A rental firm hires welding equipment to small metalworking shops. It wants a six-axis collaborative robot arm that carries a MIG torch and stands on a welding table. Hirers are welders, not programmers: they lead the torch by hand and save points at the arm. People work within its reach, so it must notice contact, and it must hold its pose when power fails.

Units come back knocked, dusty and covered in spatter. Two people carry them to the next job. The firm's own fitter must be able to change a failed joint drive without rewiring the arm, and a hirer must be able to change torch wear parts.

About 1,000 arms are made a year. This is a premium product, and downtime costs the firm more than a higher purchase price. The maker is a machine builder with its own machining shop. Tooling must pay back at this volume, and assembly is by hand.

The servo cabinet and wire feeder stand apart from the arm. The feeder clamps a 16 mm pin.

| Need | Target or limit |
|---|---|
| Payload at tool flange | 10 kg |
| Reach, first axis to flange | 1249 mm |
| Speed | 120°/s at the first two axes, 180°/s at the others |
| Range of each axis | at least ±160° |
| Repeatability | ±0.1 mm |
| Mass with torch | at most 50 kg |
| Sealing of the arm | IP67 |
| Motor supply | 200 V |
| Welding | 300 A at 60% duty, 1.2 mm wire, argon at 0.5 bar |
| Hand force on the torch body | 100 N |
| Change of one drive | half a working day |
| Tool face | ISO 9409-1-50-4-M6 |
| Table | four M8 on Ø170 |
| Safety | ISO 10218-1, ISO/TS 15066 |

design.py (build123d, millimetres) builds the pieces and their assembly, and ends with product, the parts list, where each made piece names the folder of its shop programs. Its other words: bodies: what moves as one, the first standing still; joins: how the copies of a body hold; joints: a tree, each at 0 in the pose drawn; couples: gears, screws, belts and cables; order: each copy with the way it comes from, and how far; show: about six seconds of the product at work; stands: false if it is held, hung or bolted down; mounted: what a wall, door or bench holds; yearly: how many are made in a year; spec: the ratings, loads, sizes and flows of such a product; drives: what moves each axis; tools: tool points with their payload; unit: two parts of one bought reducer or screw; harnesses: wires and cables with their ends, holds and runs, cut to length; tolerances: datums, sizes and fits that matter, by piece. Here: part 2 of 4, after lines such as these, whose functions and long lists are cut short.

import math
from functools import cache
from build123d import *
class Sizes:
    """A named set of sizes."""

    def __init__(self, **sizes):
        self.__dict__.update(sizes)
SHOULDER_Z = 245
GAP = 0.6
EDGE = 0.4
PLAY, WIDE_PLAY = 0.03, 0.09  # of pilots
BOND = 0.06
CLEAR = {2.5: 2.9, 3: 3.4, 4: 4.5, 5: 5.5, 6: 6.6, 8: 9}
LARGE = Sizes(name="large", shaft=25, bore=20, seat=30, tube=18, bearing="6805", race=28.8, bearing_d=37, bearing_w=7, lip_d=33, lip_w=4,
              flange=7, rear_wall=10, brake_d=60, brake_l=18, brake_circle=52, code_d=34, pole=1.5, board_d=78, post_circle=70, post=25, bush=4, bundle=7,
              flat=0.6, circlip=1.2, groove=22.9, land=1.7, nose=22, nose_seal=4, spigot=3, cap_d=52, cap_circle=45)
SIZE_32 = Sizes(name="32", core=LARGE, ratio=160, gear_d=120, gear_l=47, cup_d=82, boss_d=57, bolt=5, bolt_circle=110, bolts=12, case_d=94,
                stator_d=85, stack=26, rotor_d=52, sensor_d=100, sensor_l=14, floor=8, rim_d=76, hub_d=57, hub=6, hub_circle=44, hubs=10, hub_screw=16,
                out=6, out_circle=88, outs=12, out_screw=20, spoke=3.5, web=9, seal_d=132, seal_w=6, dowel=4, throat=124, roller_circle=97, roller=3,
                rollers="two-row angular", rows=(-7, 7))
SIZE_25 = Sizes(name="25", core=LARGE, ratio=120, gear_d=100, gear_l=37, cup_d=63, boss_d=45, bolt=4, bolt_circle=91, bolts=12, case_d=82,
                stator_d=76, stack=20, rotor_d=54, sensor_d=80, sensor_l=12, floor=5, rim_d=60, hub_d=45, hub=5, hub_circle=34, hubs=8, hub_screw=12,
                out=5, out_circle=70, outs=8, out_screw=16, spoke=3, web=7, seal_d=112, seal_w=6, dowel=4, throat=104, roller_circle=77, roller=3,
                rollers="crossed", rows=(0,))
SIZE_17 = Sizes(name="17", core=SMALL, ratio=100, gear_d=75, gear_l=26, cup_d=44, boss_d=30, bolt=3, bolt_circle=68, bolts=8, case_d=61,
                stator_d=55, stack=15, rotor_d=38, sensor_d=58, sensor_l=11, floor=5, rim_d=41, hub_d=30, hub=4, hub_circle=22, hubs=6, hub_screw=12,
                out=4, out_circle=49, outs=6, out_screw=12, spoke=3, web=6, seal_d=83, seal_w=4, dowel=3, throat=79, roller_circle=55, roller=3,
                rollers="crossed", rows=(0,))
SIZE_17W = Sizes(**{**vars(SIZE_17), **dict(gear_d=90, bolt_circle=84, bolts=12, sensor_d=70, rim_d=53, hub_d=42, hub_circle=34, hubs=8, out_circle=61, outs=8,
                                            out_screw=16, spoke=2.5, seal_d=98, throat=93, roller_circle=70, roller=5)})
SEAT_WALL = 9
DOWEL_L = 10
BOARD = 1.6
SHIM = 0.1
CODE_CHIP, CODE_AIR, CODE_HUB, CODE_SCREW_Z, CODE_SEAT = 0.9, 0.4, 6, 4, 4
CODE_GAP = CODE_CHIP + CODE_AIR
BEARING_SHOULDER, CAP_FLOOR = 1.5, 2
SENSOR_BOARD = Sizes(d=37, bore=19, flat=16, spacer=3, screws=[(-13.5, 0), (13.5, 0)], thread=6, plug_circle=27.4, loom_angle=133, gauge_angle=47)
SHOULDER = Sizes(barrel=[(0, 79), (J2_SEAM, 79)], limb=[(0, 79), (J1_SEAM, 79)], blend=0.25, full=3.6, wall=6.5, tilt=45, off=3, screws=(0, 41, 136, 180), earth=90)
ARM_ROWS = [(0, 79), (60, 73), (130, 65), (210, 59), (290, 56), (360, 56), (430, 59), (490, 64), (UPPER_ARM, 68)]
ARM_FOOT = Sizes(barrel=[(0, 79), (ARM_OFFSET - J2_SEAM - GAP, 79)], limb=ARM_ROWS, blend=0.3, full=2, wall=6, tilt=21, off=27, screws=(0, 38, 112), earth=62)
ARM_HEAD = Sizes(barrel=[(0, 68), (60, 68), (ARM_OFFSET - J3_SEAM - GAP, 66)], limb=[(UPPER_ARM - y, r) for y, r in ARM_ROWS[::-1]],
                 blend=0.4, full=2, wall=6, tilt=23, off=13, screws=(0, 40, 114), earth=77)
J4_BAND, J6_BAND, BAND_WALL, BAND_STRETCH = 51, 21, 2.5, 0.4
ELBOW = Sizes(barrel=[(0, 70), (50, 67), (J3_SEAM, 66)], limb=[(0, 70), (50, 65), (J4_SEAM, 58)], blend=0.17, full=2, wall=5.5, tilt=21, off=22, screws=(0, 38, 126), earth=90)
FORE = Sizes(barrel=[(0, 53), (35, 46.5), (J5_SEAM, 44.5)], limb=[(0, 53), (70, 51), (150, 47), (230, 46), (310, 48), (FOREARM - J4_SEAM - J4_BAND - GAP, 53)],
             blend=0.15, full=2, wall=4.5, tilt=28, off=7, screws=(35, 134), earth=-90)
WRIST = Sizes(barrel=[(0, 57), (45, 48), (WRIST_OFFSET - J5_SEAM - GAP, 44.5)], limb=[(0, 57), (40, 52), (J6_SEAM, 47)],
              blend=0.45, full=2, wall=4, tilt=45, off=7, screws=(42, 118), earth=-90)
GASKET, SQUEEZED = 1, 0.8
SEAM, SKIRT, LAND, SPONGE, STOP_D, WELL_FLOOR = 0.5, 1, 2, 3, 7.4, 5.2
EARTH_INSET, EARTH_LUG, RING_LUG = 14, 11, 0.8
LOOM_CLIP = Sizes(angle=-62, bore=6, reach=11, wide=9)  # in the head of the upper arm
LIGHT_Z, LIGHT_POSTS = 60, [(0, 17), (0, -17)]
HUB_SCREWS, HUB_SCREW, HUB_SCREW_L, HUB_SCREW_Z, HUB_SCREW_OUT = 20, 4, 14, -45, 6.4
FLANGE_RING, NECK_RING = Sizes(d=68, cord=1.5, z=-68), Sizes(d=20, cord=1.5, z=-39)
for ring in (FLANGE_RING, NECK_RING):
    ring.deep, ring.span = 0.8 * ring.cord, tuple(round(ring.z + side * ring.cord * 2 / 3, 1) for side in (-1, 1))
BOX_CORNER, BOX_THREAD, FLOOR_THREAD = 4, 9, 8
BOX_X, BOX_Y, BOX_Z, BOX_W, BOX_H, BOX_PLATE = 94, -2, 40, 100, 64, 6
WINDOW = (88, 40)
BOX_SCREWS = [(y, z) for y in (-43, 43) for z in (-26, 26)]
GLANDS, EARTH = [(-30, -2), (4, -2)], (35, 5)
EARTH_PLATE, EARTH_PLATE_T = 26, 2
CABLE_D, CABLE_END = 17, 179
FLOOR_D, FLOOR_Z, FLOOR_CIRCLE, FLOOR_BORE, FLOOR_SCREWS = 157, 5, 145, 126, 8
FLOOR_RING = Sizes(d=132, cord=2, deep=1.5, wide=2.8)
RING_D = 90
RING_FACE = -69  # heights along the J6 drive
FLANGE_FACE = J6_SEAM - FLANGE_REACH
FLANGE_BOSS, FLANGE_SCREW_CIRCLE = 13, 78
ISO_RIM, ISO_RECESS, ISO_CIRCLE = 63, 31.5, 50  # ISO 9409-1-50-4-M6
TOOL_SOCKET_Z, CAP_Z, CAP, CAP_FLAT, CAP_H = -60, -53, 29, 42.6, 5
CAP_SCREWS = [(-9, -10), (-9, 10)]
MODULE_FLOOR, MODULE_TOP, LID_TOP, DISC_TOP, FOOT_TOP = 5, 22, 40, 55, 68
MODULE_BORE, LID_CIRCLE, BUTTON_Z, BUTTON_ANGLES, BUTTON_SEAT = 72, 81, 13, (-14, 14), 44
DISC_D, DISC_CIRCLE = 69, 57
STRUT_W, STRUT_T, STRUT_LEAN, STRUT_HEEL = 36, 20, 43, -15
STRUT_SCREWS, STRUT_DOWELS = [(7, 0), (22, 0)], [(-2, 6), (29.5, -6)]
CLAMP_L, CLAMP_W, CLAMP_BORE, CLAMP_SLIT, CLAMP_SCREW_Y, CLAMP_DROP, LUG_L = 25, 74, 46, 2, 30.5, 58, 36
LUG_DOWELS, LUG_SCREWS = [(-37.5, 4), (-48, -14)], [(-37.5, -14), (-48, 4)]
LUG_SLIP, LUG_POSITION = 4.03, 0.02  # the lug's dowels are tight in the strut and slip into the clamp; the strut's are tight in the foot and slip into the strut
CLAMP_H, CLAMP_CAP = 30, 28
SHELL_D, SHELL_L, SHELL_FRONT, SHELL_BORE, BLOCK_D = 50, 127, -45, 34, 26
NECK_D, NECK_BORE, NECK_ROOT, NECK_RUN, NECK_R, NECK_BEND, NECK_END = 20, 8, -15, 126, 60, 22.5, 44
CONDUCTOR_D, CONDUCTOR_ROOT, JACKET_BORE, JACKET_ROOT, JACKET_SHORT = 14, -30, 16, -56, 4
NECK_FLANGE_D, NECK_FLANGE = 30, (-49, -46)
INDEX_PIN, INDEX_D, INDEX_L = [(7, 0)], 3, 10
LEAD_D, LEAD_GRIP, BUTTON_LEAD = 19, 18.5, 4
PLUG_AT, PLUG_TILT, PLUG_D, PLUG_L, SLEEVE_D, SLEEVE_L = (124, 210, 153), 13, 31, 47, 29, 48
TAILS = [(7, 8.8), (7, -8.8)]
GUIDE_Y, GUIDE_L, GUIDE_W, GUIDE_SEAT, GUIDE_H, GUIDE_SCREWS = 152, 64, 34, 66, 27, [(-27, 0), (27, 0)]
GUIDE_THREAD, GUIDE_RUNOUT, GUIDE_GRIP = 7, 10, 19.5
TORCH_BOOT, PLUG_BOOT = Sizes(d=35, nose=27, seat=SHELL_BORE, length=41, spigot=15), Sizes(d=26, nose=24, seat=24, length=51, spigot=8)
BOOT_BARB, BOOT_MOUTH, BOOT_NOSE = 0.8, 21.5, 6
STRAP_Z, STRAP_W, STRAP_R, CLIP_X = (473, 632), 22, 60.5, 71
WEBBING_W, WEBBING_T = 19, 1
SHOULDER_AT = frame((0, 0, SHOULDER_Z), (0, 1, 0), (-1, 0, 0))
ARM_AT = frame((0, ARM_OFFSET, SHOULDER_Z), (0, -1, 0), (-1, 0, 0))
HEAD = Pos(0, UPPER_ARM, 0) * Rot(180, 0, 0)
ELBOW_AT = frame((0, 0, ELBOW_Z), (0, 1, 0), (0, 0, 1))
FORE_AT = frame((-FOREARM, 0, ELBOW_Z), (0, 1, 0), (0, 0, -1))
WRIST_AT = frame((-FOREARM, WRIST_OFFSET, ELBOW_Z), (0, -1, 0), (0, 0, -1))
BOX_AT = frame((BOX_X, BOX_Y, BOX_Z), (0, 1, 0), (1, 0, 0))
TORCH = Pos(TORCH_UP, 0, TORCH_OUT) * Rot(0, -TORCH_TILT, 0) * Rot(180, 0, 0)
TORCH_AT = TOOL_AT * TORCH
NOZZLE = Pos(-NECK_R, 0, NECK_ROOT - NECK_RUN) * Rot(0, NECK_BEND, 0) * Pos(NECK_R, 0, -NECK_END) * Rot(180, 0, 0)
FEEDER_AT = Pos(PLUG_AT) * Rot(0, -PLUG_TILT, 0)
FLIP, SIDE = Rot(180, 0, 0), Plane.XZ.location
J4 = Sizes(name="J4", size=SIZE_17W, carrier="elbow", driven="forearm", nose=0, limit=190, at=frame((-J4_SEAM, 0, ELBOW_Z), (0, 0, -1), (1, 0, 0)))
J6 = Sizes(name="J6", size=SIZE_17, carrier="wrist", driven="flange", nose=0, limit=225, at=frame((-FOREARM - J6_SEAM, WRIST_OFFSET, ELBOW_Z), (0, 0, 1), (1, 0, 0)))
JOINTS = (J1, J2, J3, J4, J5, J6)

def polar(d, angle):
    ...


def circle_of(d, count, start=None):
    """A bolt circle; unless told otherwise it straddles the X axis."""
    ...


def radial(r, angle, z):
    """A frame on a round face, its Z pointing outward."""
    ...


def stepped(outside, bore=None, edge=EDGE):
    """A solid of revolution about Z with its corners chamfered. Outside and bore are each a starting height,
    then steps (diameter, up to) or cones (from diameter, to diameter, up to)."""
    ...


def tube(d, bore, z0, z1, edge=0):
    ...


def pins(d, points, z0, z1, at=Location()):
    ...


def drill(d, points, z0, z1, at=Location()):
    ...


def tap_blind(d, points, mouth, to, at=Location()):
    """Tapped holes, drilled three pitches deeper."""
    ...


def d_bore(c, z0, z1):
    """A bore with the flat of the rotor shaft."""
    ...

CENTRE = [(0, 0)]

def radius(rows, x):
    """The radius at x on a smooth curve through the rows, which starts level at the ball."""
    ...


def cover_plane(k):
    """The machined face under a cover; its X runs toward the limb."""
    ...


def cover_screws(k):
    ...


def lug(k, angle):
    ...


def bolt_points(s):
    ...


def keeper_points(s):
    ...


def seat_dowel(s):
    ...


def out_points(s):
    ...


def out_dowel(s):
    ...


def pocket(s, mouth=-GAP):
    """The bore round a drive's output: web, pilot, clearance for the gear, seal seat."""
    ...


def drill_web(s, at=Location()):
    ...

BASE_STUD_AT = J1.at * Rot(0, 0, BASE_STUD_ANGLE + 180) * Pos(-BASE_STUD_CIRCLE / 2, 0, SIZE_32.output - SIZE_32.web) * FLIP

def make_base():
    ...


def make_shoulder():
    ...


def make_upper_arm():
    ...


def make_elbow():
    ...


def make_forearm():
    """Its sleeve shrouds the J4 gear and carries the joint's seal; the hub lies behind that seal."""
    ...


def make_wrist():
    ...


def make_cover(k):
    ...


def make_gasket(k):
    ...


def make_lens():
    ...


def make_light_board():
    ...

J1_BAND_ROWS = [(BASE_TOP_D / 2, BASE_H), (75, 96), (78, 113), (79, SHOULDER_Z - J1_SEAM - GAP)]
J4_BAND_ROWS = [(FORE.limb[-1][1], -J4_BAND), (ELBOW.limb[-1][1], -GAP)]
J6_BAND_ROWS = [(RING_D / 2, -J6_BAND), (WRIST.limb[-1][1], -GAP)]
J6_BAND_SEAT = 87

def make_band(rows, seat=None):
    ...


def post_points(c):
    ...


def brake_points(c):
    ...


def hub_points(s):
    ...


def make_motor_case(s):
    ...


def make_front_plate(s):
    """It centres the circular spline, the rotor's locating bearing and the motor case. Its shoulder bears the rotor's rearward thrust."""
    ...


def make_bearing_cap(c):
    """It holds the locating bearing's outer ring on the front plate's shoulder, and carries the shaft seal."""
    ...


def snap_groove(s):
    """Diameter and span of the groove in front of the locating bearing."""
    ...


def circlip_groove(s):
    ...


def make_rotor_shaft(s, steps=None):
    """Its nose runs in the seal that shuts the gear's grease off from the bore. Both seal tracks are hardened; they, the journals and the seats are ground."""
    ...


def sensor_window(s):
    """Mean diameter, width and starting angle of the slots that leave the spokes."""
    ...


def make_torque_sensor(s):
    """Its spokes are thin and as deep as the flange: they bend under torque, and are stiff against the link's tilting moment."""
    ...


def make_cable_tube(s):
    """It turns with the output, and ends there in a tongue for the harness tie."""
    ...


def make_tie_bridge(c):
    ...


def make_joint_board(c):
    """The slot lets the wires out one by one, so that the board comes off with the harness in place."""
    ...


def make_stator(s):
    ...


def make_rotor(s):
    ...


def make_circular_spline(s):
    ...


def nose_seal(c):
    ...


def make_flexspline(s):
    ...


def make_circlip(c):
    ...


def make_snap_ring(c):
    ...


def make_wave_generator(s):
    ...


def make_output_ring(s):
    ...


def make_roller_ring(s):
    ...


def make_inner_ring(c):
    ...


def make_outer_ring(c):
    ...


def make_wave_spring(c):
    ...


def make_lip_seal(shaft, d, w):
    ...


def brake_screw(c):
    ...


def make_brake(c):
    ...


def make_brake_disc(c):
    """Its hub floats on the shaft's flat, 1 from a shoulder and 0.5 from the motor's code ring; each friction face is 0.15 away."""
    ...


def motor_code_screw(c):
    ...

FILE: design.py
def make_motor_code_ring(c):
    """A steel hub, faced with two fine multipole tracks. At the chip on the board's other side their field is under 1 % of that of the chip's own ring."""
    top = c.post - c.brake_l - 0.5 - CODE_GAP
    with BuildPart() as part:
        add(stepped([0, (c.shaft + 7, CODE_SEAT), (c.code_d, top)], [0, (c.bore, top)], 0.2))
        add(d_bore(c, 0, CODE_SEAT), mode=Mode.SUBTRACT)
        drill(2.5, CENTRE, 0, -5, motor_code_screw(c))
    return part.part


def code_screw(c):
    return radial(c.tube / 2 + 4, 180, CODE_SCREW_Z)


def make_output_code_ring(c):
    with BuildPart() as part:
        add(stepped([0, (c.code_d, 2), (c.tube + 8, CODE_HUB)], [0, (c.tube + BOND, CODE_HUB)]))
        drill(2.5, CENTRE, 0, -5, code_screw(c))
    return part.part


def make_tube_bush(c):
    """Steadies the cable tube in the board; its flange lies captive under the code ring."""
    return stepped([1 - c.bush, (c.tube + 2 - BOND, 0), (c.tube + 3.2, 1)], [1 - c.bush, (c.tube + 0.1, 1)], 0.2)


def make_friction_shim(s):
    with BuildPart() as part:
        add(tube(s.hub_d - 1, s.core.tube + 4.2, -SHIM, 0))
        drill(CLEAR[s.hub], hub_points(s), -SHIM, 0)
    return part.part


def gauge_lead(s):
    return Pos(0, -s.hub_d / 2 - 2.5, -1) * FLIP


def make_gauge_bridge(s):
    """Two full bridges of foil gauges, on the tabs of a flexible ring. They lie half way down the flanks of the spokes, which tilting doesn't stretch."""
    d, wide, start = sensor_window(s)
    with BuildPart() as part:
        with BuildSketch():
            with PolarLocations(0, s.hubs):
                for side in (-1, 1):
                    with Locations(Pos(polar(d, side * start))):
                        Circle(wide / 2 - 0.03)
                        Circle(wide / 2 - 0.25, mode=Mode.SUBTRACT)
                        Rectangle(wide, wide / 2, align=(Align.CENTER, Align.MIN if side > 0 else Align.MAX), mode=Mode.SUBTRACT)
        extrude(amount=(s.sensor_top - s.hub_face) / 2 + 1.5)
        add(tube(d - wide + 3, s.hub_d - 0.2, -0.2, 0))
        drill(5.4, SENSOR_BOARD.screws, -0.2, 0)
        with Locations(gauge_lead(s)):
            Box(6, 2.4, 0.9, align=(Align.CENTER, Align.CENTER, Align.MAX))
    return part.part


# ---------------------------------------------------------------- standard parts
def make_screw(kind, d, length):
    head, key = {2.5: (4.5, 2), 3: (5.5, 2.5), 4: (7, 3), 5: (8.5, 4), 6: (10, 5)}[d]
    steps = {"ISO4762": [(d, 0), (head, d)],
             "ISO7380": [(d, 0), (1.9 * d, 0.1 * d), (1.9 * d, 1.5 * d, 0.38 * d), (1.5 * d, 0.85 * d, 0.55 * d)],
             "ISO10642": [(d, -0.62 * d), (d, 2.24 * d, 0)]}[kind]
    with BuildPart() as part:
        add(stepped([-length, *steps], edge=0.1 * d))
        with BuildSketch(Plane.XY.offset(steps[-1][-1])):
            RegularPolygon((key if kind == "ISO4762" else d / 2 + 0.5) / 2, 6, major_radius=False)
        extrude(amount=-0.45 * d, mode=Mode.SUBTRACT)
    return part.part


def make_sealing_screw(d, length):
    """The O-ring in the cone of its head is squeezed flush with it, and is drawn as part of it"""
    return make_screw("ISO10642", d, length)


def make_hexagon(across, z0, z1, bore=0):
    with BuildPart() as part:
        with BuildSketch(Plane.XY.offset(z0)):
            RegularPolygon(across / 2, 6, major_radius=False)
            if bore:
                Circle(bore / 2, mode=Mode.SUBTRACT)
        extrude(amount=z1 - z0)
    return part.part


def make_post(length):
    with BuildPart() as part:
        add(make_hexagon(4.5, 0, length))
        add(pins(2.5, CENTRE, -5, 0))
        drill(2.5, CENTRE, length - 6.5, length)
    return part.part


def make_set_screw(d=2.5, length=4):
    with BuildPart() as part:
        add(stepped([-length, (d, 0)], edge=0.3))
        add(make_hexagon(round(d / 2 + 0.01, 1), -1.5, 0), mode=Mode.SUBTRACT)
    return part.part


def make_earth_stud():
    """A screw with a captive serrated washer."""
    with BuildPart() as part:
        add([Pos(0, 0, 0.6) * make_screw("ISO7380", 4, 8), *pins(8, CENTRE, 0, 0.6)])
    return part.part


def make_loom_clip():
    k, r = LOOM_CLIP, LOOM_CLIP.bore / 2 + 1
    with BuildPart() as part:
        with BuildSketch(Plane.XZ):
            with Locations((k.reach, 0)):
                Rectangle(k.reach + 4.5, 2, align=(Align.MAX, Align.MIN))
            with Locations((k.reach, r)):
                Circle(r)
                Circle(k.bore / 2, mode=Mode.SUBTRACT)
        extrude(amount=k.wide / 2, both=True)
        drill(CLEAR[4], CENTRE, 0, 2)
    return part.part


def make_o_ring(ring):
    with BuildPart() as part:
        Torus((ring.d + ring.cord) / 2, ring.cord / 2)
    return part.part


def make_dowel(d, length):
    return stepped([0, (d + 0.01, length)])


# ---------------------------------------------------------------- base fittings
def make_box_plate():
    with BuildPart() as part:
        with BuildSketch():
            RectangleRounded(BOX_W, BOX_H, BOX_CORNER)
        extrude(amount=BOX_PLATE)
        drill(CLEAR[4], BOX_SCREWS, 0, BOX_PLATE)
        drill(25, GLANDS, 0, BOX_PLATE)  # M25 x 1.5
        drill(6, [EARTH], 0, BOX_PLATE)
    return part.part


def make_box_gasket():
    with BuildPart() as part:
        with BuildSketch():
            RectangleRounded(BOX_W, BOX_H, BOX_CORNER)
            RectangleRounded(*WINDOW, 10, mode=Mode.SUBTRACT)
        extrude(amount=GASKET)
        drill(CLEAR[4], BOX_SCREWS, 0, GASKET)
    return part.part


FLOOR_T = 3


def make_floor_plate():
    with BuildPart() as part:
        add(pins(FLOOR_D - 1, CENTRE, 0, FLOOR_T))
        with Locations([(x, y, FLOOR_T) for x, y in circle_of(FLOOR_CIRCLE, FLOOR_SCREWS)]):
            CounterSinkHole(CLEAR[3] / 2, 1.12 * 3, counter_sink_angle=90)
    return part.part


def make_earth_plate():
    with BuildPart() as part:
        with BuildSketch():
            RectangleRounded(EARTH_PLATE, EARTH_PLATE, 2)
        extrude(amount=EARTH_PLATE_T)
        drill(CLEAR[6], CENTRE, 0, EARTH_PLATE_T)
    return part.part


def make_gland(thread, across, high, bore):
    with BuildPart() as part:
        add(stepped([-7, (thread, 0), (across - 2, high - 3), (across - 2, across - 2 - high / 5, high)], edge=0))
        add([make_hexagon(across, 0, high / 5), make_hexagon(across, 0.4 * high, 0.7 * high)])
        drill(bore, CENTRE, -7, high)
    return part.part


# ---------------------------------------------------------------- wrist end
CAP_AT = radial(CAP_FLAT, 90, CAP_Z)
TOOL_SOCKET_AT = radial(BUTTON_SEAT, 270, TOOL_SOCKET_Z)


def make_wrist_ring():
    s = SIZE_17
    with BuildPart() as part:
        add(stepped([RING_FACE, (RING_D, -J6_BAND), (J6_BAND_SEAT, -GAP)],
                    [RING_FACE, (FLANGE_RING.d + 2 * FLANGE_RING.deep, FLANGE_RING.span[1]), (FLANGE_RING.d, s.output - s.web), *pocket(s)]))
        drill_web(s)
        tap_blind(4, circle_of(FLANGE_SCREW_CIRCLE, 6, 0), RING_FACE, RING_FACE + 9)
        with BuildSketch(Plane(CAP_AT)):
            with Locations((-CAP / 2 - 0.2, 0)):
                Rectangle(2 * CAP, 60, align=(Align.MIN, Align.CENTER))
        extrude(amount=5, mode=Mode.SUBTRACT)
        drill(2.5, CAP_SCREWS, 0, -6, CAP_AT)
        drill(14, CENTRE, 0, 3, TOOL_SOCKET_AT)
        drill(8, CENTRE, 0, -12, TOOL_SOCKET_AT)
    return part.part


SPIGOT, SPIGOT_BORE, FLANGE_POCKET, FLANGE_WEB = 4, 60, 40, -10


def make_tool_flange():
    """ISO 9409-1-50-4-M6, with its face at 0."""
    back = FLANGE_FACE - RING_FACE
    with BuildPart() as part:
        add(stepped([back - SPIGOT, (FLANGE_RING.d - WIDE_PLAY, back), (RING_D, -FLANGE_BOSS), (ISO_RIM - PLAY, 0)], [back - SPIGOT, (0, -6), (ISO_RECESS, 0)]))
        drill(SPIGOT_BORE, CENTRE, back - SPIGOT, back)
        drill(FLANGE_POCKET, CENTRE, back, FLANGE_WEB)
        drill(CLEAR[4], circle_of(FLANGE_SCREW_CIRCLE, 6, 0), back, 0)
        drill(8, circle_of(FLANGE_SCREW_CIRCLE, 6, 0), back + 2.8, 0)
        tap_blind(6, circle_of(ISO_CIRCLE, 4), 0, -11)
        drill(6, [polar(ISO_CIRCLE, 0)], 0, -8)
    return part.part


def make_camera_cap():
    with BuildPart() as part:
        with BuildSketch():
            RectangleRounded(CAP, CAP, 3)
        extrude(amount=CAP_H)
        drill(CLEAR[2.5], CAP_SCREWS, 0, CAP_H)
        drill(5, CAP_SCREWS, CAP_H - 2.7, CAP_H)
    return part.part


def make_tool_socket():
    with BuildPart() as part:
        add(stepped([-9, (8, 8)], edge=0))
        add(make_hexagon(11, 0, 2.5))
    return part.part


PLUG_OUT = 23


def make_tool_plug():
    with BuildPart() as part:
        add(stepped([3, (10, 10), (8, PLUG_OUT + 4)], [3, (8, 8), (0, PLUG_OUT + 4)]))
        add(pins(6.5, CENTRE, 0, 9, radial(0, 0, PLUG_OUT)))
    return part.part


BUTTONS_AT = [radial(BUTTON_SEAT, a, BUTTON_Z) for a in BUTTON_ANGLES]
MODULE_GLAND_AT = radial(BUTTON_SEAT, 90, BUTTON_Z + 2)
MODULE_SKIRT, MODULE_PILOT = 84, 3.5


def make_button_module():
    with BuildPart() as part:
        add(stepped([0.5 - FLANGE_BOSS, (RING_D, MODULE_TOP)], [0.5 - FLANGE_BOSS, (MODULE_SKIRT, -MODULE_PILOT), (ISO_RIM + BOND, 0), (30, MODULE_FLOOR), (MODULE_BORE, MODULE_TOP)]))
        drill(CLEAR[6], circle_of(ISO_CIRCLE, 4), 0, MODULE_FLOOR)
        drill(6, [polar(ISO_CIRCLE, 0)], 0, MODULE_FLOOR)
        tap_blind(3, circle_of(LID_CIRCLE, 4), MODULE_TOP, MODULE_TOP - 7)
        for at, seat, thread in [(at, 15, 12) for at in BUTTONS_AT] + [(MODULE_GLAND_AT, 12, 8)]:
            drill(seat, CENTRE, 0, 3, at)
            drill(thread, CENTRE, 0, -10, at)
    return part.part


def make_button():
    return stepped([-13, (10, -9), (12, 0), (14, 1.5), (9, 2)])


FOOT_DOWELS = [(0, 18), (0, -18)]
LID_FOOT = MODULE_TOP - 2
LID_POCKETS = [(64, LID_FOOT, MODULE_TOP + 2), (27, MODULE_TOP + 2, LID_TOP - 5)]


def make_module_lid():
    with BuildPart() as part:
        add(stepped([LID_FOOT, (MODULE_BORE - WIDE_PLAY, MODULE_TOP), (RING_D, LID_TOP - 1.5), (RING_D, RING_D - 3, LID_TOP)]))
        drill(CLEAR[3], circle_of(LID_CIRCLE, 4), MODULE_TOP, LID_TOP)
        drill(6, circle_of(LID_CIRCLE, 4), LID_TOP - 4, LID_TOP)
        tap_blind(4, circle_of(DISC_CIRCLE, 6), LID_TOP, LID_TOP - 11)
        drill(5, FOOT_DOWELS, LID_TOP, LID_TOP - 10)
        for d, *span in LID_POCKETS:
            drill(d, CENTRE, *span)
    return part.part


def make_insulating_disc():
    with BuildPart() as part:
        add(stepped([LID_TOP, (DISC_D, DISC_TOP)]))
        drill(CLEAR[4], circle_of(DISC_CIRCLE, 6), LID_TOP, DISC_TOP)
        drill(5, FOOT_DOWELS, LID_TOP, DISC_TOP)
    return part.part


BUSH_SEAT = FOOT_TOP - 4


def make_insulating_bush():
    return stepped([-6, (5.5, 0), (8, 1)], [-6, (4.1, 1)], 0)


def make_bracket_foot():
    with BuildPart() as part:
        add(stepped([DISC_TOP, (DISC_D, FOOT_TOP)], edge=0.8))
        drill(5.6, circle_of(DISC_CIRCLE, 6), DISC_TOP, FOOT_TOP)
        drill(8.5, circle_of(DISC_CIRCLE, 6), BUSH_SEAT, FOOT_TOP)
        drill(5, FOOT_DOWELS, DISC_TOP, FOOT_TOP)
        drill(CLEAR[6], STRUT_SCREWS, DISC_TOP, FOOT_TOP)
        drill(11, STRUT_SCREWS, DISC_TOP, DISC_TOP + 6.5)
        drill(4, STRUT_DOWELS, DISC_TOP, FOOT_TOP)
    return part.part


def make_bracket_strut():
    lean = math.radians(STRUT_LEAN)
    toe, run = STRUT_HEEL + STRUT_W / math.cos(lean), 160
    rise = run * math.tan(lean)
    with BuildPart() as part:
        with BuildSketch(Plane.XZ):
            Polygon((STRUT_HEEL, FOOT_TOP), (toe, FOOT_TOP), (toe + rise, FOOT_TOP + run), (STRUT_HEEL + rise, FOOT_TOP + run), align=None)
        extrude(amount=STRUT_T / 2, both=True)
        split(bisect_by=Plane(TORCH * radial(-CLAMP_H - 0.5, 0, 0)), keep=Keep.BOTTOM)
        split(bisect_by=Plane(TORCH).offset(-CLAMP_L), keep=Keep.TOP)
        tap_blind(6, STRUT_SCREWS, FOOT_TOP, FOOT_TOP + 11)
        drill(LUG_SLIP, STRUT_DOWELS, FOOT_TOP, FOOT_TOP + 7)
        drill(5, LUG_SCREWS, -20, 20, TORCH * SIDE)
        drill(4, LUG_DOWELS, -20, 20, TORCH * SIDE)
        drill(6, CENTRE, 1, -8, STRUT_HOLE)
        with BuildSketch(Plane(POINTER_AT)):
            Polygon(*POINTER, align=None)
            offset(amount=POINTER_R)
        extrude(amount=-POINTER_DEPTH, mode=Mode.SUBTRACT)
    return part.part


STRUT_HOLE = Pos(STRUT_HEEL, 0, FOOT_TOP) * Rot(0, STRUT_LEAN, 0) * radial(0, 180, 58)
POINTER_AT = TORCH * Pos(-CLAMP_H - 4, 0, -CLAMP_L) * FLIP
POINTER, POINTER_R, POINTER_DEPTH = [(0, -2), (0, 2), (-5, 0)], 0.75, 0.5
SHELL_PIN_AT, SHELL_PIN_IN = radial(CLAMP_BORE / 2, 180, -CLAMP_L / 2), 3  # a dowel clocks the torch in its clamp
CLAMP_SCREWS = [(CLAMP_L / 2, y) for y in (-CLAMP_SCREW_Y, CLAMP_SCREW_Y)]
CLAMP_SEAT = 9


def make_torch_clamp():
    half = CLAMP_W / 2
    with BuildPart() as part:
        with BuildSketch():
            Polygon((-CLAMP_SLIT / 2, -half), (-CLAMP_SLIT / 2, half), (-CLAMP_H, half), (-CLAMP_H, 10 - half), (10 - CLAMP_H, -half), align=None)
            Circle(CLAMP_BORE / 2, mode=Mode.SUBTRACT)
        extrude(amount=-CLAMP_L)
        with Locations((-CLAMP_DROP, STRUT_T / 2, -CLAMP_L)):
            Box(CLAMP_DROP - CLAMP_H, half - STRUT_T / 2, LUG_L, align=Align.MIN)
        tap_blind(5, CLAMP_SCREWS, 0, -13, radial(0, 0, 0))
        drill(CLEAR[5], LUG_SCREWS, 0, -half, SIDE)
        drill(9, LUG_SCREWS, 5 - half, -half, SIDE)
        drill(LUG_SLIP, LUG_DOWELS, 0, -half, SIDE)
        drill(4, CENTRE, -1, CLAMP_H - CLAMP_BORE / 2, SHELL_PIN_AT)
    return part.part


def make_clamp_cap():
    half = CLAMP_W / 2
    with BuildPart() as part:
        with BuildSketch():
            Polygon((CLAMP_SLIT / 2, half), (CLAMP_SLIT / 2, -half), (12, -half), (CLAMP_CAP, -14), (CLAMP_CAP, 14), (12, half), align=None)
            Circle(CLAMP_BORE / 2, mode=Mode.SUBTRACT)
        extrude(amount=-CLAMP_L)
        drill(CLEAR[5], CLAMP_SCREWS, 0, CLAMP_CAP, radial(0, 0, 0))
        drill(9.5, CLAMP_SCREWS, CLAMP_SEAT, CLAMP_CAP, radial(0, 0, 0))
    return part.part


# ---------------------------------------------------------------- torch
LOCK_R, LOCK_L = SHELL_D / 2, 16
LOCK_AT, GRUB_AT = radial(LOCK_R, 215, 28), radial(SHELL_D / 2 - BOND / 2, 270, 58)
NUT_THREAD, NUT_D, NUT_FLUTES, FLUTE_END = 40, 48, 8, -44  # M40 x 1.5


BARB, BARB_L = 0.3, 2.5


def barb(seat):
    """A snap ring on the end of a spigot that lies above 0."""
    return stepped([0, (seat - 0.05, seat + 2 * BARB, BARB_L - 0.5), (seat + 2 * BARB, BARB_L)], [0, (seat - 1, BARB_L)], 0)


def barb_groove(seat, end, side=1, high=BARB):
    """Diameter and span of the groove for the barb of a spigot that ends at that height."""
    return seat + 2 * high + 0.2, *sorted((end - 0.4 * side, end + (BARB_L + 0.1) * side))


SHELL_GROOVE = barb_groove(SHELL_BORE, SHELL_L - TORCH_BOOT.spigot, high=BOOT_BARB)


def make_torch_shell():
    with BuildPart() as part:
        add(stepped([SHELL_FRONT, (NUT_THREAD, -CLAMP_L - 3), (NUT_THREAD - 2.4, -CLAMP_L), (CLAMP_BORE, 0), (SHELL_D, SHELL_L)], [SHELL_FRONT, (SHELL_BORE, SHELL_L)]))
        drill(8, CENTRE, 0, -12, LOCK_AT)
        drill(3, CENTRE, 1, -10, GRUB_AT)
        drill(4, CENTRE, 1, -SHELL_PIN_IN - 0.5, SHELL_PIN_AT)
        drill(SHELL_GROOVE[0], CENTRE, *SHELL_GROOVE[1:])
    return part.part


def make_lock_screw():
    """Its plain tip passes the sleeve and keys the power block."""
    with BuildPart() as part:
        add(stepped([-LOCK_L, (LOCK_TIP - 0.05, -7.5), (8, 0), (20, 2), (20, 14, 4.5)]))
        add(make_hexagon(5, 1, 4.5), mode=Mode.SUBTRACT)
    return part.part


BLOCK_END, SLEEVE_END, LOCK_TIP, LOCK_HOLE = 50, 75, 5.5, LOCK_L + 2
BLOCK_WAIST, BLOCK_COLLAR = (19, -7, 21), 35  # the waist conducts as well as the lead's 70 mm2 of copper
FERRULE = Sizes(thread=12, nose=11, relief=9.6, floor=3, length=20, barrel=15, bore=6.4, stem=8, wall=0.8)


def make_lead_ferrule():
    """The lead's strands are crimped in its barrel, round the stem. The hexagon that the crimp leaves for the spanner isn't drawn"""
    f = FERRULE
    return stepped([-f.nose, (f.thread, -3), (f.relief, 0), (LEAD_D, f.length)], [-f.nose, (f.bore, 0.5), (f.stem + 0.1, f.floor), (f.barrel, f.length)], 0.2)


def make_ferrule_stem():
    """It enters the lead's gas hose, and keeps it open under the crimp."""
    return tube(FERRULE.stem, FERRULE.stem - 2 * FERRULE.wall, 0.5, FERRULE.length - 0.5)


def make_torch_sleeve():
    with BuildPart() as part:
        add(tube(SHELL_BORE - BOND, BLOCK_D, SHELL_FRONT, SLEEVE_END, EDGE))
        drill(LOCK_TIP, CENTRE, 0, -LOCK_L, LOCK_AT)
    return part.part


def make_power_block():
    with BuildPart() as part:
        add(stepped([SHELL_FRONT, (BLOCK_D - 0.1, BLOCK_COLLAR), (LEAD_D, BLOCK_END)], [SHELL_FRONT, (NECK_D + 0.1, NECK_ROOT), (NECK_BORE, BLOCK_END)]))
        add(tube(BLOCK_D + 1, *BLOCK_WAIST), mode=Mode.SUBTRACT)
        drill(NECK_D + 2 * NECK_RING.deep, CENTRE, *NECK_RING.span)
        tap_blind(FERRULE.thread, CENTRE, BLOCK_END, BLOCK_END - FERRULE.nose - 3)
        drill(INDEX_D, INDEX_PIN, NECK_ROOT, NECK_ROOT + INDEX_L / 2)
        drill(LOCK_TIP, CENTRE, 0, -LOCK_HOLE, LOCK_AT)
    return part.part


def along_neck(d, bore, start, past):
    turn = Pos(-NECK_R, 0, NECK_ROOT - NECK_RUN)
    bend = [(turn * Rot(0, a, 0) * Pos(NECK_R, 0, 0)).position for a in (0, NECK_BEND / 2, NECK_BEND)]
    with BuildPart() as part:
        with BuildLine() as path:
            Line((0, 0, start), bend[0])
            ThreePointArc(*bend)
            Line(bend[2], (NOZZLE * Pos(0, 0, past)).position)
        with BuildSketch(Plane.XY.offset(start)):
            Circle(d / 2)
            Circle(bore / 2, mode=Mode.SUBTRACT)
        sweep(path=path.wire())
    return part.part


NECK_TAP, TIP_ROOT, LINER_D, LINER_BORE = 14, 24, 4, 1.8
NOZZLE_THREAD, NOZZLE_SEAT, NOZZLE_NUT = 16, 2, 14
GUARD_D, GUARD_BORE, GUARD_END = 19.6, 16.5, 26


def make_neck_foot():
    with BuildPart() as part:
        add(stepped([NECK_FLANGE[0], (NECK_FLANGE_D, NECK_FLANGE[1]), (NECK_D, NECK_ROOT)], [NECK_FLANGE[0], (CONDUCTOR_D + 0.1, CONDUCTOR_ROOT), (NECK_BORE, NECK_ROOT)]))
        drill(INDEX_D, INDEX_PIN, NECK_ROOT, NECK_ROOT - INDEX_L / 2 - 1)
    return part.part


def make_neck_conductor():
    with BuildPart() as part:
        add(along_neck(CONDUCTOR_D, NECK_BORE, CONDUCTOR_ROOT, 0))
        drill(10, CENTRE, -NECK_TAP, 1, NOZZLE)
    return part.part


def make_neck_sleeve():
    return along_neck(JACKET_BORE - BOND, CONDUCTOR_D + BOND, NECK_FLANGE[0] - 0.1, -0.1)


def make_neck():
    """The jacket ends short of foot and diffuser, inside the collar and the nozzle's insulator."""
    return along_neck(NECK_D, JACKET_BORE, JACKET_ROOT, -JACKET_SHORT)


def make_wire_liner():
    """One liner runs from the feeder plug to the contact tip, and is drawn out at the plug. Only its two ends, outside the lead, are drawn"""
    return along_neck(LINER_D, LINER_BORE, BLOCK_END + FERRULE.length - 0.5, TIP_ROOT)


def make_neck_collar():
    """It bears on the foot's flange and stays clear of the shell, so that the nut presses the foot on the power block."""
    return stepped([-86, (23, 25, -80), (25, SHELL_FRONT - 7), (37, SHELL_FRONT - 0.5)], [-86, (NECK_D + 0.25, NECK_FLANGE[0]), (NECK_FLANGE_D + 0.2, SHELL_FRONT - 0.5)])


def make_collar_nut():
    with BuildPart() as part:
        add(stepped([-63, (36, -57), (44, NUT_D, -54), (NUT_D, -27)], [-63, (25.4, SHELL_FRONT - 7), (NUT_THREAD + 0.6, SHELL_FRONT - 3), (NUT_THREAD, -27)]))
        drill(8, circle_of(NUT_D + 6, NUT_FLUTES), FLUTE_END, -27)
    return part.part


GAS_HOLES = [radial(7, a, 18) for a in range(0, 360, 90)]
LINER_SCREW_AT = radial(LINER_D / 2 + 4, 45, 20.5)


def make_diffuser():
    with BuildPart() as part:
        add(stepped([-13, (10, -3), (7.6, 0), (NECK_D, NOZZLE_SEAT), (13, NOZZLE_SEAT + 3), (NOZZLE_THREAD, NOZZLE_NUT), (13, 23), (13, 11, 25), (11, 32)], [-13, (5, 22), (6, 32)]))
        for at in GAS_HOLES:
            drill(2, CENTRE, 0, -6, at)
        drill(2.5, CENTRE, 1, -5, LINER_SCREW_AT)
    return part.part


def make_contact_tip():
    return stepped([TIP_ROOT, (6, 32), (8, 55), (8, 5, 62)], [TIP_ROOT, (1.4, 62)], 0.3)


def make_nozzle_insulator():
    """Its lip lines the gas chamber to beyond the gas holes, as a spatter guard: bare nozzle and diffuser are 3 apart."""
    return stepped([-8, (23.05, NOZZLE_NUT), (GUARD_D - 0.1, GUARD_END)], [-8, (NECK_D + 0.5, NOZZLE_SEAT), (NOZZLE_THREAD, NOZZLE_NUT), (GUARD_BORE, GUARD_END)], 0.3)


def make_nozzle():
    return stepped([-8, (26, 16), (26, 22.5, 22), (22.5, 16, 65)], [-8, (23, NOZZLE_NUT), (GUARD_D, GUARD_END + 0.2), (17, 36), (13, 65)])


def boot_outside(boot):
    ribs = [step for z in range(6, boot.length - BOOT_NOSE - 2, 5) for step in ((boot.d, z), (boot.d - 3, z + 2))]
    seat, bead, catch = boot.seat - 0.05, boot.seat + 2 * BOOT_BARB, BARB_L - boot.spigot
    return [-boot.spigot, (seat - 0.5, bead, catch - 0.5), (bead, catch), (seat, 0), *ribs, (boot.d, boot.length - BOOT_NOSE), (boot.d, boot.nose, boot.length)]

def boot_bore(boot):
    return [-boot.spigot, (LEAD_D + 1, LEAD_GRIP, 2 - boot.spigot), (LEAD_GRIP, boot.length - BOOT_NOSE), (LEAD_GRIP, BOOT_MOUTH, boot.length)]


def make_boot(boot):
    """A ribbed rubber boot with a bell mouth, which stretches over the lead and bends with it. The bead on its spigot, below 0, springs into a groove."""
    return stepped(boot_outside(boot), boot_bore(boot), 0)


def coil_d(spring):
    """The coils are wound a little tight on their seat."""
    return spring.seat + spring.wire - 0.04


def make_relief_spring(spring):
    points, z = [(coil_d(spring) / 2, 0, 0)], 0
    for turns, pitch in spring.coils:
        points += [(*polar(coil_d(spring), 20 * i), z + pitch * i / 18) for i in range(1, 18 * turns + 1)]
        z += turns * pitch
    with BuildPart() as part:
        with BuildLine() as path:
            Spline(points)
        with BuildSketch(Plane(path.line @ 0, z_dir=path.line % 0)):
            Circle(spring.wire / 2)
        sweep(path=path.line, is_frenet=True)
    return part.part


# ---------------------------------------------------------------- lead holders and feeder plug
GUIDE_EYE = 14
GUIDE_HOLES = [(-17, GUIDE_EYE), (17, GUIDE_EYE)]
GUIDE_SLOTS, GUIDE_SLOT, GUIDE_SLOT_DEPTH = [(-15, 4), (15, 4)], (13, 3), 8  # the tie slots are blind


def make_lead_guide():
    """Its eye squeezes the lead's jacket, so that the slack stays on the wrist's side."""
    with BuildPart() as part:
        with BuildSketch(Plane.XZ):
            Rectangle(GUIDE_L, GUIDE_H, align=(Align.CENTER, Align.MIN))
            with Locations((0, GUIDE_EYE)):
                Circle(LEAD_GRIP / 2, mode=Mode.SUBTRACT)
        extrude(amount=GUIDE_W / 2, both=True)
        chamfer(part.edges().filter_by(GeomType.CIRCLE), 1)
        drill(7, GUIDE_HOLES, -GUIDE_W / 2, GUIDE_W / 2, SIDE)
        for side in (-1, 1):
            with BuildSketch(Plane.XZ.offset(side * GUIDE_W / 2)):
                with Locations(GUIDE_SLOTS):
                    SlotOverall(*GUIDE_SLOT)
            extrude(amount=-side * GUIDE_SLOT_DEPTH, mode=Mode.SUBTRACT)
        drill(CLEAR[4], GUIDE_SCREWS, 0, GUIDE_H)
        drill(7.5, GUIDE_SCREWS, GUIDE_GRIP, GUIDE_H)
    return part.part


LINING_R = STRAP_R - WEBBING_T
CLIP_WALL, CLIP_H, CLIP_SLOT = 2.5, 24, (2, WEBBING_W + 1)
CLIP_FOOT = [(STRAP_R, 14), (57.5, 20)]  # the back of a foot, over which the webbing runs


def over_feet():
    """From the lining up over both feet of a clip, and down again."""
    x, y = CLIP_FOOT[-1]
    half = [*CLIP_FOOT, polar(2 * LINING_R, math.degrees(math.atan2(y, x) + math.acos(LINING_R / math.hypot(x, y))))]
    return [(x, -y) for x, y in half[::-1]] + half


def make_strap(z):
    """Its lined length goes once round the arm. The bare tail is threaded through the clip, drawn tight, and closed on the strap's back."""
    low, high = (2 * radius(ARM_ROWS, z + side * STRAP_W / 2 - SHOULDER_Z) for side in (-1, 1))
    path = over_feet()
    with BuildPart() as part:
        with BuildSketch():
            with BuildLine():
                Polyline(path)
                ThreePointArc(path[-1], (-LINING_R, 0), path[0])
            inside = make_face()
            offset(amount=WEBBING_T)
            add(inside, mode=Mode.SUBTRACT)
        extrude(amount=WEBBING_W / 2, both=True)
        add(stepped([-STRAP_W / 2, (2 * LINING_R, STRAP_W / 2)], [-STRAP_W / 2, (low - 0.3, high - 0.3, STRAP_W / 2)], 0))
    return part.part


def clip_slot(y0, y1):
    return Solid.make_box(CLIP_SLOT[0], y1 - y0, CLIP_SLOT[1], Plane((STRAP_R, y0, -CLIP_SLOT[1] / 2)))


def make_lead_clip():
    """The strap passes through a slot in each leg, behind the lead, and presses both feet on the arm."""
    (back, knee), (toe, tip) = CLIP_FOOT
    with BuildPart() as part:
        with BuildSketch() as sketch:
            Polygon((0, -tip), (toe, -tip), (back, -knee), *CLIP_FOOT, (0, tip), align=None)
            RectangleRounded(CLIP_X + LEAD_D / 2 + CLIP_WALL, LEAD_D + 2 * CLIP_WALL, 5, align=(Align.MIN, Align.CENTER))
            Circle(LINING_R, mode=Mode.SUBTRACT)
            SlotCenterToCenter(2 * CLIP_X, LEAD_GRIP, mode=Mode.SUBTRACT)
        extrude(sketch.sketch, amount=CLIP_H / 2, taper=0.6)
        mirror(about=Plane.XY)
        add(clip_slot(-tip, tip), mode=Mode.SUBTRACT)
    return part.part


PLUG_BORE, PIN_D, PIN_BORE, PIN_TIP, PIN_TOP = PLUG_BOOT.seat, 16, 10.25, -103, 18
PIN_SHOULDER, PIN_NOSE_BORE, PIN_STEP = 15, 6, -55
HOUSING_GROOVES = [barb_groove(PLUG_BORE, PLUG_L - PLUG_BOOT.spigot, high=BOOT_BARB), barb_groove(PLUG_BORE, PIN_SHOULDER, -1)]
SLEEVE_FLUTES, SLEEVE_FLUTE_END = circle_of(SLEEVE_D + 6.6, 12), -10
PIN_WAIST = (13, -86, -70)
NIPPLE_AT = radial(PIN_WAIST[0] / 2, 180, -78)


def make_plug_housing():
    with BuildPart() as part:
        add(tube(PLUG_D, PLUG_BORE, 0, PLUG_L, EDGE))
        for d, *span in HOUSING_GROOVES:
            drill(d, CENTRE, *span)
    return part.part


def make_plug_sleeve():
    with BuildPart() as part:
        add(stepped([-SLEEVE_L, (SLEEVE_D, 0), (PLUG_BORE - 0.05, PIN_SHOULDER)], [-SLEEVE_L, (PIN_D, PIN_SHOULDER)]))
        add(Pos(0, 0, PIN_SHOULDER) * FLIP * barb(PLUG_BORE))
        drill(4, TAILS, -SLEEVE_L, 12 - SLEEVE_L)
        drill(8, SLEEVE_FLUTES, -SLEEVE_L, SLEEVE_FLUTE_END)
    return part.part


def make_power_pin():
    shank, seat = PIN_D - 0.2, PIN_D + 0.1
    with BuildPart() as part:
        add(stepped([PIN_TIP, (shank - 2, shank, PIN_TIP + 1), (shank, PIN_WAIST[1]), (PIN_WAIST[0], PIN_WAIST[2]), (shank, -SLEEVE_L), (shank, seat, 2 - SLEEVE_L),
                     (seat, PIN_SHOULDER), (PLUG_BORE - 1, PIN_TOP)],
                    [PIN_TIP, (PIN_NOSE_BORE, PIN_STEP - 1.2), (PIN_NOSE_BORE, PIN_BORE, PIN_STEP), (PIN_BORE, PIN_TOP - FERRULE.nose - 3), (FERRULE.thread, PIN_TOP)], 0))
        drill(5, CENTRE, 1, -6, NIPPLE_AT)
    return part.part


def make_gas_nipple():
    with BuildPart() as part:
        add([stepped([-3.5, (5, 5), (6, 5, 9)], edge=0), make_hexagon(7, 0, 3)])
        drill(2.5, CENTRE, -3.5, 9)
    return part.part


def make_feeder_liner():
    """Its cap shuts the pin's nose, so that the gas goes up the lead"""
    top = PIN_TOP + FERRULE.length - 0.5
    return stepped([PIN_TIP, (PIN_NOSE_BORE + 0.04, PIN_TIP + 12), (LINER_D, top)], [PIN_TIP, (4, LINER_BORE, PIN_TIP + 2), (LINER_BORE, top)], 0.2)


def make_tail():
    return stepped([-141, (2.5, 3.5, -133), (5.5, -123), (5.5, 4.1, -119), (4.1, 11 - SLEEVE_L)], edge=0.2)


# ---------------------------------------------------------------- assembly
COVERS = {"Shoulder": (SHOULDER, SHOULDER_AT, "shoulder"), "Arm foot": (ARM_FOOT, ARM_AT, "upper arm"), "Arm head": (ARM_HEAD, ARM_AT * HEAD, "upper arm"),
          "Elbow": (ELBOW, ELBOW_AT, "elbow"), "Forearm": (FORE, FORE_AT, "forearm"), "Wrist": (WRIST, WRIST_AT, "wrist")}
HATCH = {name: at * cover_plane(k).location for name, (k, at, _) in COVERS.items()}
FERRULES_AT = (TORCH_AT * Pos(0, 0, BLOCK_END), FEEDER_AT * Pos(0, 0, PIN_TOP))
PLATE_AT = BOX_AT * Pos(0, 0, SQUEEZED + BOX_PLATE)
FLOOR_AT = Pos(0, 0, FLOOR_Z) * FLIP
# On each lug X points into the opening. A stud has one ring lug under it for each wire
STUDS = {"Base": BASE_STUD_AT, **{name: HATCH[name] * Pos(lug(k, k.earth)) * Rot(0, 0, k.earth + 180) for name, (k, *_) in COVERS.items()}}
RING_LUGS = {"Base": 2, "Shoulder": 2, "Arm foot": 1, "Arm head": 1, "Elbow": 2, "Forearm": 2, "Wrist": 1}
LOOM_CLIP_AT = HATCH["Arm head"] * Pos(lug(ARM_HEAD, LOOM_CLIP.angle)) * Rot(0, 0, 90)


def using(kind):
    return [j for j in JOINTS if kind in (j.size, j.size.name, j.core, None)]


def spread(at, piece, points, z=0, turn=Location()):
    return [at * Pos(x, y, z) * turn * piece for x, y in points]


def fitted(kind, piece, z=lambda s: 0, points=lambda s: CENTRE, turn=Location()):
    """Copies of a piece in every drive of one size."""
    return [copy for j in using(kind) for copy in spread(j.at, piece, points(j.size), z(j.size), turn)]


for j in JOINTS:
    j.core = j.size.core

if __name__ == "__main__":
    cap_screw = cache(lambda d, length: make_screw("ISO4762", d, length))
    cover_screw, earth_stud = make_screw("ISO7380", 4, 12), make_earth_stud()
    button, clip, hub_screw, set_screw = make_button(), make_lead_clip(), make_sealing_screw(HUB_SCREW, HUB_SCREW_L), make_set_screw()
    assembly = Compound(children=[
        Location() * make_base(),  # Base-1
        SHOULDER_AT * make_shoulder(),  # Shoulder-1
        ARM_AT * make_upper_arm(),  # Upper arm-1
        ELBOW_AT * make_elbow(),  # Elbow-1
        FORE_AT * make_forearm(),  # Forearm-1
        WRIST_AT * make_wrist(),  # Wrist-1
        HATCH["Shoulder"] * make_gasket(SHOULDER),  # Shoulder gasket-1
        HATCH["Shoulder"] * make_cover(SHOULDER),  # Shoulder cover-1
        HATCH["Arm foot"] * make_gasket(ARM_FOOT),  # Arm foot gasket-1
        HATCH["Arm foot"] * make_cover(ARM_FOOT),  # Arm foot cover-1
        HATCH["Arm head"] * make_gasket(ARM_HEAD),  # Arm head gasket-1
        HATCH["Arm head"] * make_cover(ARM_HEAD),  # Arm head cover-1
        HATCH["Elbow"] * make_gasket(ELBOW),  # Elbow gasket-1
        HATCH["Elbow"] * make_cover(ELBOW),  # Elbow cover-1
        HATCH["Forearm"] * make_gasket(FORE),  # Forearm gasket-1
        HATCH["Forearm"] * make_cover(FORE),  # Forearm cover-1
        HATCH["Wrist"] * make_gasket(WRIST),  # Wrist gasket-1
        HATCH["Wrist"] * make_cover(WRIST),  # Wrist cover-1
        *[c for name, (k, *_) in COVERS.items() for c in spread(HATCH[name], cover_screw, cover_screws(k), WELL_FLOOR)],  # Cover screw
        *[at * Pos(0, 0, RING_LUG * RING_LUGS[name]) * earth_stud for name, at in STUDS.items()],  # Earth stud
        LOOM_CLIP_AT * make_loom_clip(),  # Loom clip-1
        LOOM_CLIP_AT * Pos(0, 0, 2) * make_screw("ISO7380", 4, 8),  # Loom clip screw-1
        HATCH["Shoulder"] * make_lens(),  # Status lens-1
        HATCH["Shoulder"] * Pos(0, 0, LIGHT_Z - BOARD) * make_light_board(),  # Light board-1
        *spread(HATCH["Shoulder"], stepped([-9.5, (2.9, 0), (5.6, 2.2)]), LIGHT_POSTS, LIGHT_Z - BOARD, FLIP),  # Light screw
        Location() * make_band(J1_BAND_ROWS),  # J1 band-1
        J4.at * make_band(J4_BAND_ROWS),  # J4 band-1
        J6.at * make_band(J6_BAND_ROWS, J6_BAND_SEAT),  # J6 band-1
        BOX_AT * make_box_gasket(),  # Box gasket-1
        BOX_AT * Pos(0, 0, SQUEEZED) * make_box_plate(),  # Box plate-1
        *spread(PLATE_AT, make_screw("ISO7380", 4, 12), BOX_SCREWS),  # Box screw
        *spread(PLATE_AT, make_gland(25, 27, 20, CABLE_D), GLANDS),  # Cable gland
        *spread(BOX_AT, cap_screw(6, 25), [EARTH], SQUEEZED, FLIP),  # Earth screw
        *spread(PLATE_AT, make_earth_plate(), [EARTH]),  # Earth plate
        *spread(PLATE_AT, make_hexagon(10, 0, 5.2, 6), [EARTH], EARTH_PLATE_T),  # Earth nut
        Pos(0, 0, FLOOR_Z + FLOOR_RING.deep / 2) * make_o_ring(FLOOR_RING),  # Floor O-ring-1
        FLOOR_AT * make_floor_plate(),  # Floor plate-1
        *spread(FLOOR_AT, make_screw("ISO10642", 3, 10), circle_of(FLOOR_CIRCLE, FLOOR_SCREWS), FLOOR_T),  # Floor screw
        *fitted(SIZE_32, make_motor_case(SIZE_32)),  # Motor case 32
        *fitted(SIZE_32, make_front_plate(SIZE_32)),  # Front plate 32
        *fitted(SIZE_32, make_rotor_shaft(SIZE_32)),  # Rotor shaft 32
        *fitted(SIZE_32, make_torque_sensor(SIZE_32)),  # Torque sensor 32
        *fitted(SIZE_32, make_cable_tube(SIZE_32)),  # Cable tube 32
        *fitted(SIZE_32, make_stator(SIZE_32)),  # Stator 32
        *fitted(SIZE_32, make_rotor(SIZE_32)),  # Rotor 32
        *fitted(SIZE_32, make_circular_spline(SIZE_32)),  # Circular spline 32
        *fitted(SIZE_32, make_flexspline(SIZE_32)),  # Flexspline 32
        *fitted(SIZE_32, make_wave_generator(SIZE_32)),  # Wave generator 32
        *fitted(SIZE_32, make_output_ring(SIZE_32)),  # Output ring 32
        *fitted(SIZE_32, make_roller_ring(SIZE_32)),  # Roller ring 32
        *fitted(SIZE_32, make_gauge_bridge(SIZE_32), lambda s: s.hub_face),  # Gauge bridge 32
        *fitted(SIZE_32, make_friction_shim(SIZE_32), lambda s: s.gear_face),  # Friction shim 32
        *fitted(SIZE_32, make_lip_seal(SIZE_32.gear_d, SIZE_32.seal_d, SIZE_32.seal_w), lambda s: -GAP - s.seal_w),  # Joint seal 32
        *fitted(SIZE_32, cap_screw(SIZE_32.bolt, SEAT_WALL - SIZE_32.gear_face), lambda s: s.gear_face, bolt_points, FLIP),  # Gear screw 32
        *fitted(SIZE_32, cap_screw(SIZE_32.bolt, -1 - SIZE_32.gear_face), lambda s: s.gear_face, keeper_points, FLIP),  # Keeper screw 32
        *fitted(SIZE_32, cap_screw(SIZE_32.hub, SIZE_32.hub_screw), lambda s: s.sensor_top - s.floor, hub_points, FLIP),  # Sensor screw 32
        *fitted(SIZE_32, cap_screw(SIZE_32.out, SIZE_32.out_screw), lambda s: s.output - s.web, out_points, FLIP),  # Output screw 32
        *fitted(SIZE_32, make_dowel(SIZE_32.dowel, DOWEL_L), lambda s: -4.5, seat_dowel),  # Seat dowel 32
        *fitted(SIZE_32, make_dowel(SIZE_32.dowel, DOWEL_L), lambda s: s.output - 4.5, out_dowel),  # Output dowel 32
        *fitted(SIZE_25, make_motor_case(SIZE_25)),  # Motor case 25
        *fitted(SIZE_25, make_front_plate(SIZE_25)),  # Front plate 25
        *fitted(SIZE_25, make_rotor_shaft(SIZE_25)),  # Rotor shaft 25
        *fitted(SIZE_25, make_torque_sensor(SIZE_25)),  # Torque sensor 25
        *fitted(SIZE_25, make_cable_tube(SIZE_25)),  # Cable tube 25
        *fitted(SIZE_25, make_stator(SIZE_25)),  # Stator 25
        *fitted(SIZE_25, make_rotor(SIZE_25)),  # Rotor 25
        *fitted(SIZE_25, make_circular_spline(SIZE_25)),  # Circular spline 25
        *fitted(SIZE_25, make_flexspline(SIZE_25)),  # Flexspline 25
        *fitted(SIZE_25, make_wave_generator(SIZE_25)),  # Wave generator 25
        *fitted(SIZE_25, make_output_ring(SIZE_25)),  # Output ring 25
        *fitted(SIZE_25, make_roller_ring(SIZE_25)),  # Roller ring 25
        *fitted(SIZE_25, make_gauge_bridge(SIZE_25), lambda s: s.hub_face),  # Gauge bridge 25
        *fitted(SIZE_25, make_friction_shim(SIZE_25), lambda s: s.gear_face),  # Friction shim 25
        *fitted(SIZE_25, make_lip_seal(SIZE_25.gear_d, SIZE_25.seal_d, SIZE_25.seal_w), lambda s: -GAP - s.seal_w),  # Joint seal 25
        *fitted(SIZE_25, cap_screw(SIZE_25.bolt, SEAT_WALL - SIZE_25.gear_face), lambda s: s.gear_face, bolt_points, FLIP),  # Gear screw 25
        *fitted(SIZE_25, cap_screw(SIZE_25.bolt, -1 - SIZE_25.gear_face), lambda s: s.gear_face, keeper_points, FLIP),  # Keeper screw 25
        *fitted(SIZE_25, cap_screw(SIZE_25.hub, SIZE_25.hub_screw), lambda s: s.sensor_top - s.floor, hub_points, FLIP),  # Sensor screw 25
        *fitted(SIZE_25, cap_screw(SIZE_25.out, SIZE_25.out_screw), lambda s: s.output - s.web, out_points, FLIP),  # Output screw 25
        *fitted(SIZE_25, make_dowel(SIZE_25.dowel, DOWEL_L), lambda s: -4.5, seat_dowel),  # Seat dowel 25
        *fitted(SIZE_25, make_dowel(SIZE_25.dowel, DOWEL_L), lambda s: s.output - 4.5, out_dowel),  # Output dowel 25
        *fitted(SIZE_17, make_motor_case(SIZE_17)),  # Motor case 17
        *fitted(SIZE_17, make_front_plate(SIZE_17)),  # Front plate 17
        *fitted(SIZE_17.name, make_rotor_shaft(SIZE_17)),  # Rotor shaft 17
        *fitted(SIZE_17, make_torque_sensor(SIZE_17)),  # Torque sensor 17
        *fitted(SIZE_17.name, make_cable_tube(SIZE_17)),  # Cable tube 17
        *fitted(SIZE_17.name, make_stator(SIZE_17)),  # Stator 17
        *fitted(SIZE_17.name, make_rotor(SIZE_17)),  # Rotor 17
        *fitted(SIZE_17, make_circular_spline(SIZE_17)),  # Circular spline 17
        *fitted(SIZE_17, make_flexspline(SIZE_17)),  # Flexspline 17
        *fitted(SIZE_17, make_wave_generator(SIZE_17)),  # Wave generator 17
        *fitted(SIZE_17, make_output_ring(SIZE_17)),  # Output ring 17
        *fitted(SIZE_17, make_roller_ring(SIZE_17)),  # Roller ring 17
        *fitted(SIZE_17, make_gauge_bridge(SIZE_17), lambda s: s.hub_face),  # Gauge bridge 17
        *fitted(SIZE_17, make_friction_shim(SIZE_17), lambda s: s.gear_face),  # Friction shim 17
        *fitted(SIZE_17, make_lip_seal(SIZE_17.gear_d, SIZE_17.seal_d, SIZE_17.seal_w), lambda s: -GAP - s.seal_w),  # Joint seal 17
        *fitted(SIZE_17.name, cap_screw(SIZE_17.bolt, SEAT_WALL - SIZE_17.gear_face), lambda s: s.gear_face, bolt_points, FLIP),  # Gear screw 17
        *fitted(SIZE_17.name, cap_screw(SIZE_17.bolt, -1 - SIZE_17.gear_face), lambda s: s.gear_face, keeper_points, FLIP),  # Keeper screw 17
        *fitted(SIZE_17.name, cap_screw(SIZE_17.hub, SIZE_17.hub_screw), lambda s: s.sensor_top - s.floor, hub_points, FLIP),  # Sensor screw 17
        *fitted(SIZE_17, cap_screw(SIZE_17.out, SIZE_17.out_screw), lambda s: s.output - s.web, out_points, FLIP),  # Output screw 17
        *fitted(SIZE_17.name, make_dowel(SIZE_17.dowel, DOWEL_L), lambda s: -4.5, seat_dowel),  # Seat dowel 17
        *fitted(SIZE_17.name, make_dowel(SIZE_17.dowel, DOWEL_L), lambda s: s.output - 4.5, out_dowel),  # Output dowel 17
        *fitted(SIZE_17W, make_motor_case(SIZE_17W)),  # Motor case 17W
        *fitted(SIZE_17W, make_front_plate(SIZE_17W)),  # Front plate 17W
        *fitted(SIZE_17W, make_circular_spline(SIZE_17W)),  # Circular spline 17W
        *fitted(SIZE_17W, make_flexspline(SIZE_17W)),  # Flexspline 17W
        *fitted(SIZE_17W, make_wave_generator(SIZE_17W)),  # Wave generator 17W
        *fitted(SIZE_17W, make_output_ring(SIZE_17W)),  # Output ring 17W
        *fitted(SIZE_17W, make_roller_ring(SIZE_17W)),  # Roller ring 17W
        *fitted(SIZE_17W, make_torque_sensor(SIZE_17W)),  # Torque sensor 17W
        *fitted(SIZE_17W, make_gauge_bridge(SIZE_17W), lambda s: s.hub_face),  # Gauge bridge 17W
        *fitted(SIZE_17W, make_friction_shim(SIZE_17W), lambda s: s.gear_face),  # Friction shim 17W
        *fitted(SIZE_17W, cap_screw(SIZE_17W.out, SIZE_17W.out_screw), lambda s: s.output - s.web, out_points, FLIP),  # Output screw 17W
        *fitted(SIZE_17W, make_lip_seal(SIZE_17W.gear_d, SIZE_17W.seal_d, SIZE_17W.seal_w), lambda s: -GAP - s.seal_w),  # Joint seal 17W
        *fitted(LARGE, make_inner_ring(LARGE), lambda s: s.front_bearing),  # Front bearing inner large
        *fitted(LARGE, make_outer_ring(LARGE), lambda s: s.front_bearing),  # Front bearing outer large
        *fitted(LARGE, make_inner_ring(LARGE), lambda s: s.room),  # Rear bearing inner large
        *fitted(LARGE, make_outer_ring(LARGE), lambda s: s.room),  # Rear bearing outer large
        *fitted(LARGE, make_wave_spring(LARGE), lambda s: s.room + LARGE.bearing_w - 0.1),  # Wave spring large
        *fitted(LARGE, make_lip_seal(LARGE.shaft, LARGE.lip_d, LARGE.lip_w), lambda s: s.front_bearing - CAP_FLOOR, turn=FLIP),  # Shaft seal large
        *fitted(LARGE, make_bearing_cap(LARGE), lambda s: s.front_bearing),  # Bearing cap large
        *fitted(LARGE, make_snap_ring(LARGE), lambda s: snap_groove(s)[1]),  # Snap ring large
        *fitted(LARGE, make_lip_seal(*nose_seal(LARGE)), lambda s: s.cup_floor),  # Nose seal large
        *fitted(LARGE, make_circlip(LARGE), lambda s: circlip_groove(s)[0]),  # Circlip large
        *fitted(SIZE_32, make_brake(LARGE), lambda s: s.back),  # Brake large
        *fitted(SIZE_32, make_brake_disc(LARGE), lambda s: s.back),  # Brake disc large
        *fitted(SIZE_25, make_brake(LARGE), lambda s: s.back),  # Brake medium
        *fitted(SIZE_25, make_brake_disc(LARGE), lambda s: s.back),  # Brake disc medium
        *fitted(LARGE, cap_screw(2.5, brake_screw(LARGE)), lambda s: s.back + brake_screw(LARGE) - 5.5, lambda s: brake_points(LARGE)),  # Brake screw large
        *fitted(LARGE, make_motor_code_ring(LARGE), lambda s: s.code),  # Motor code ring large
        *fitted(LARGE, make_output_code_ring(LARGE), lambda s: s.out_code),  # Output code ring large
        *fitted(LARGE, make_tube_bush(LARGE), lambda s: s.board + BOARD),  # Tube bush large
        *fitted(LARGE, make_post(LARGE.post), lambda s: s.back, lambda s: post_points(LARGE)),  # Board post large
        *fitted(LARGE, make_joint_board(LARGE), lambda s: s.board),  # Joint board large
        *fitted(LARGE, make_tie_bridge(LARGE), lambda s: s.bridge),  # Tie bridge large
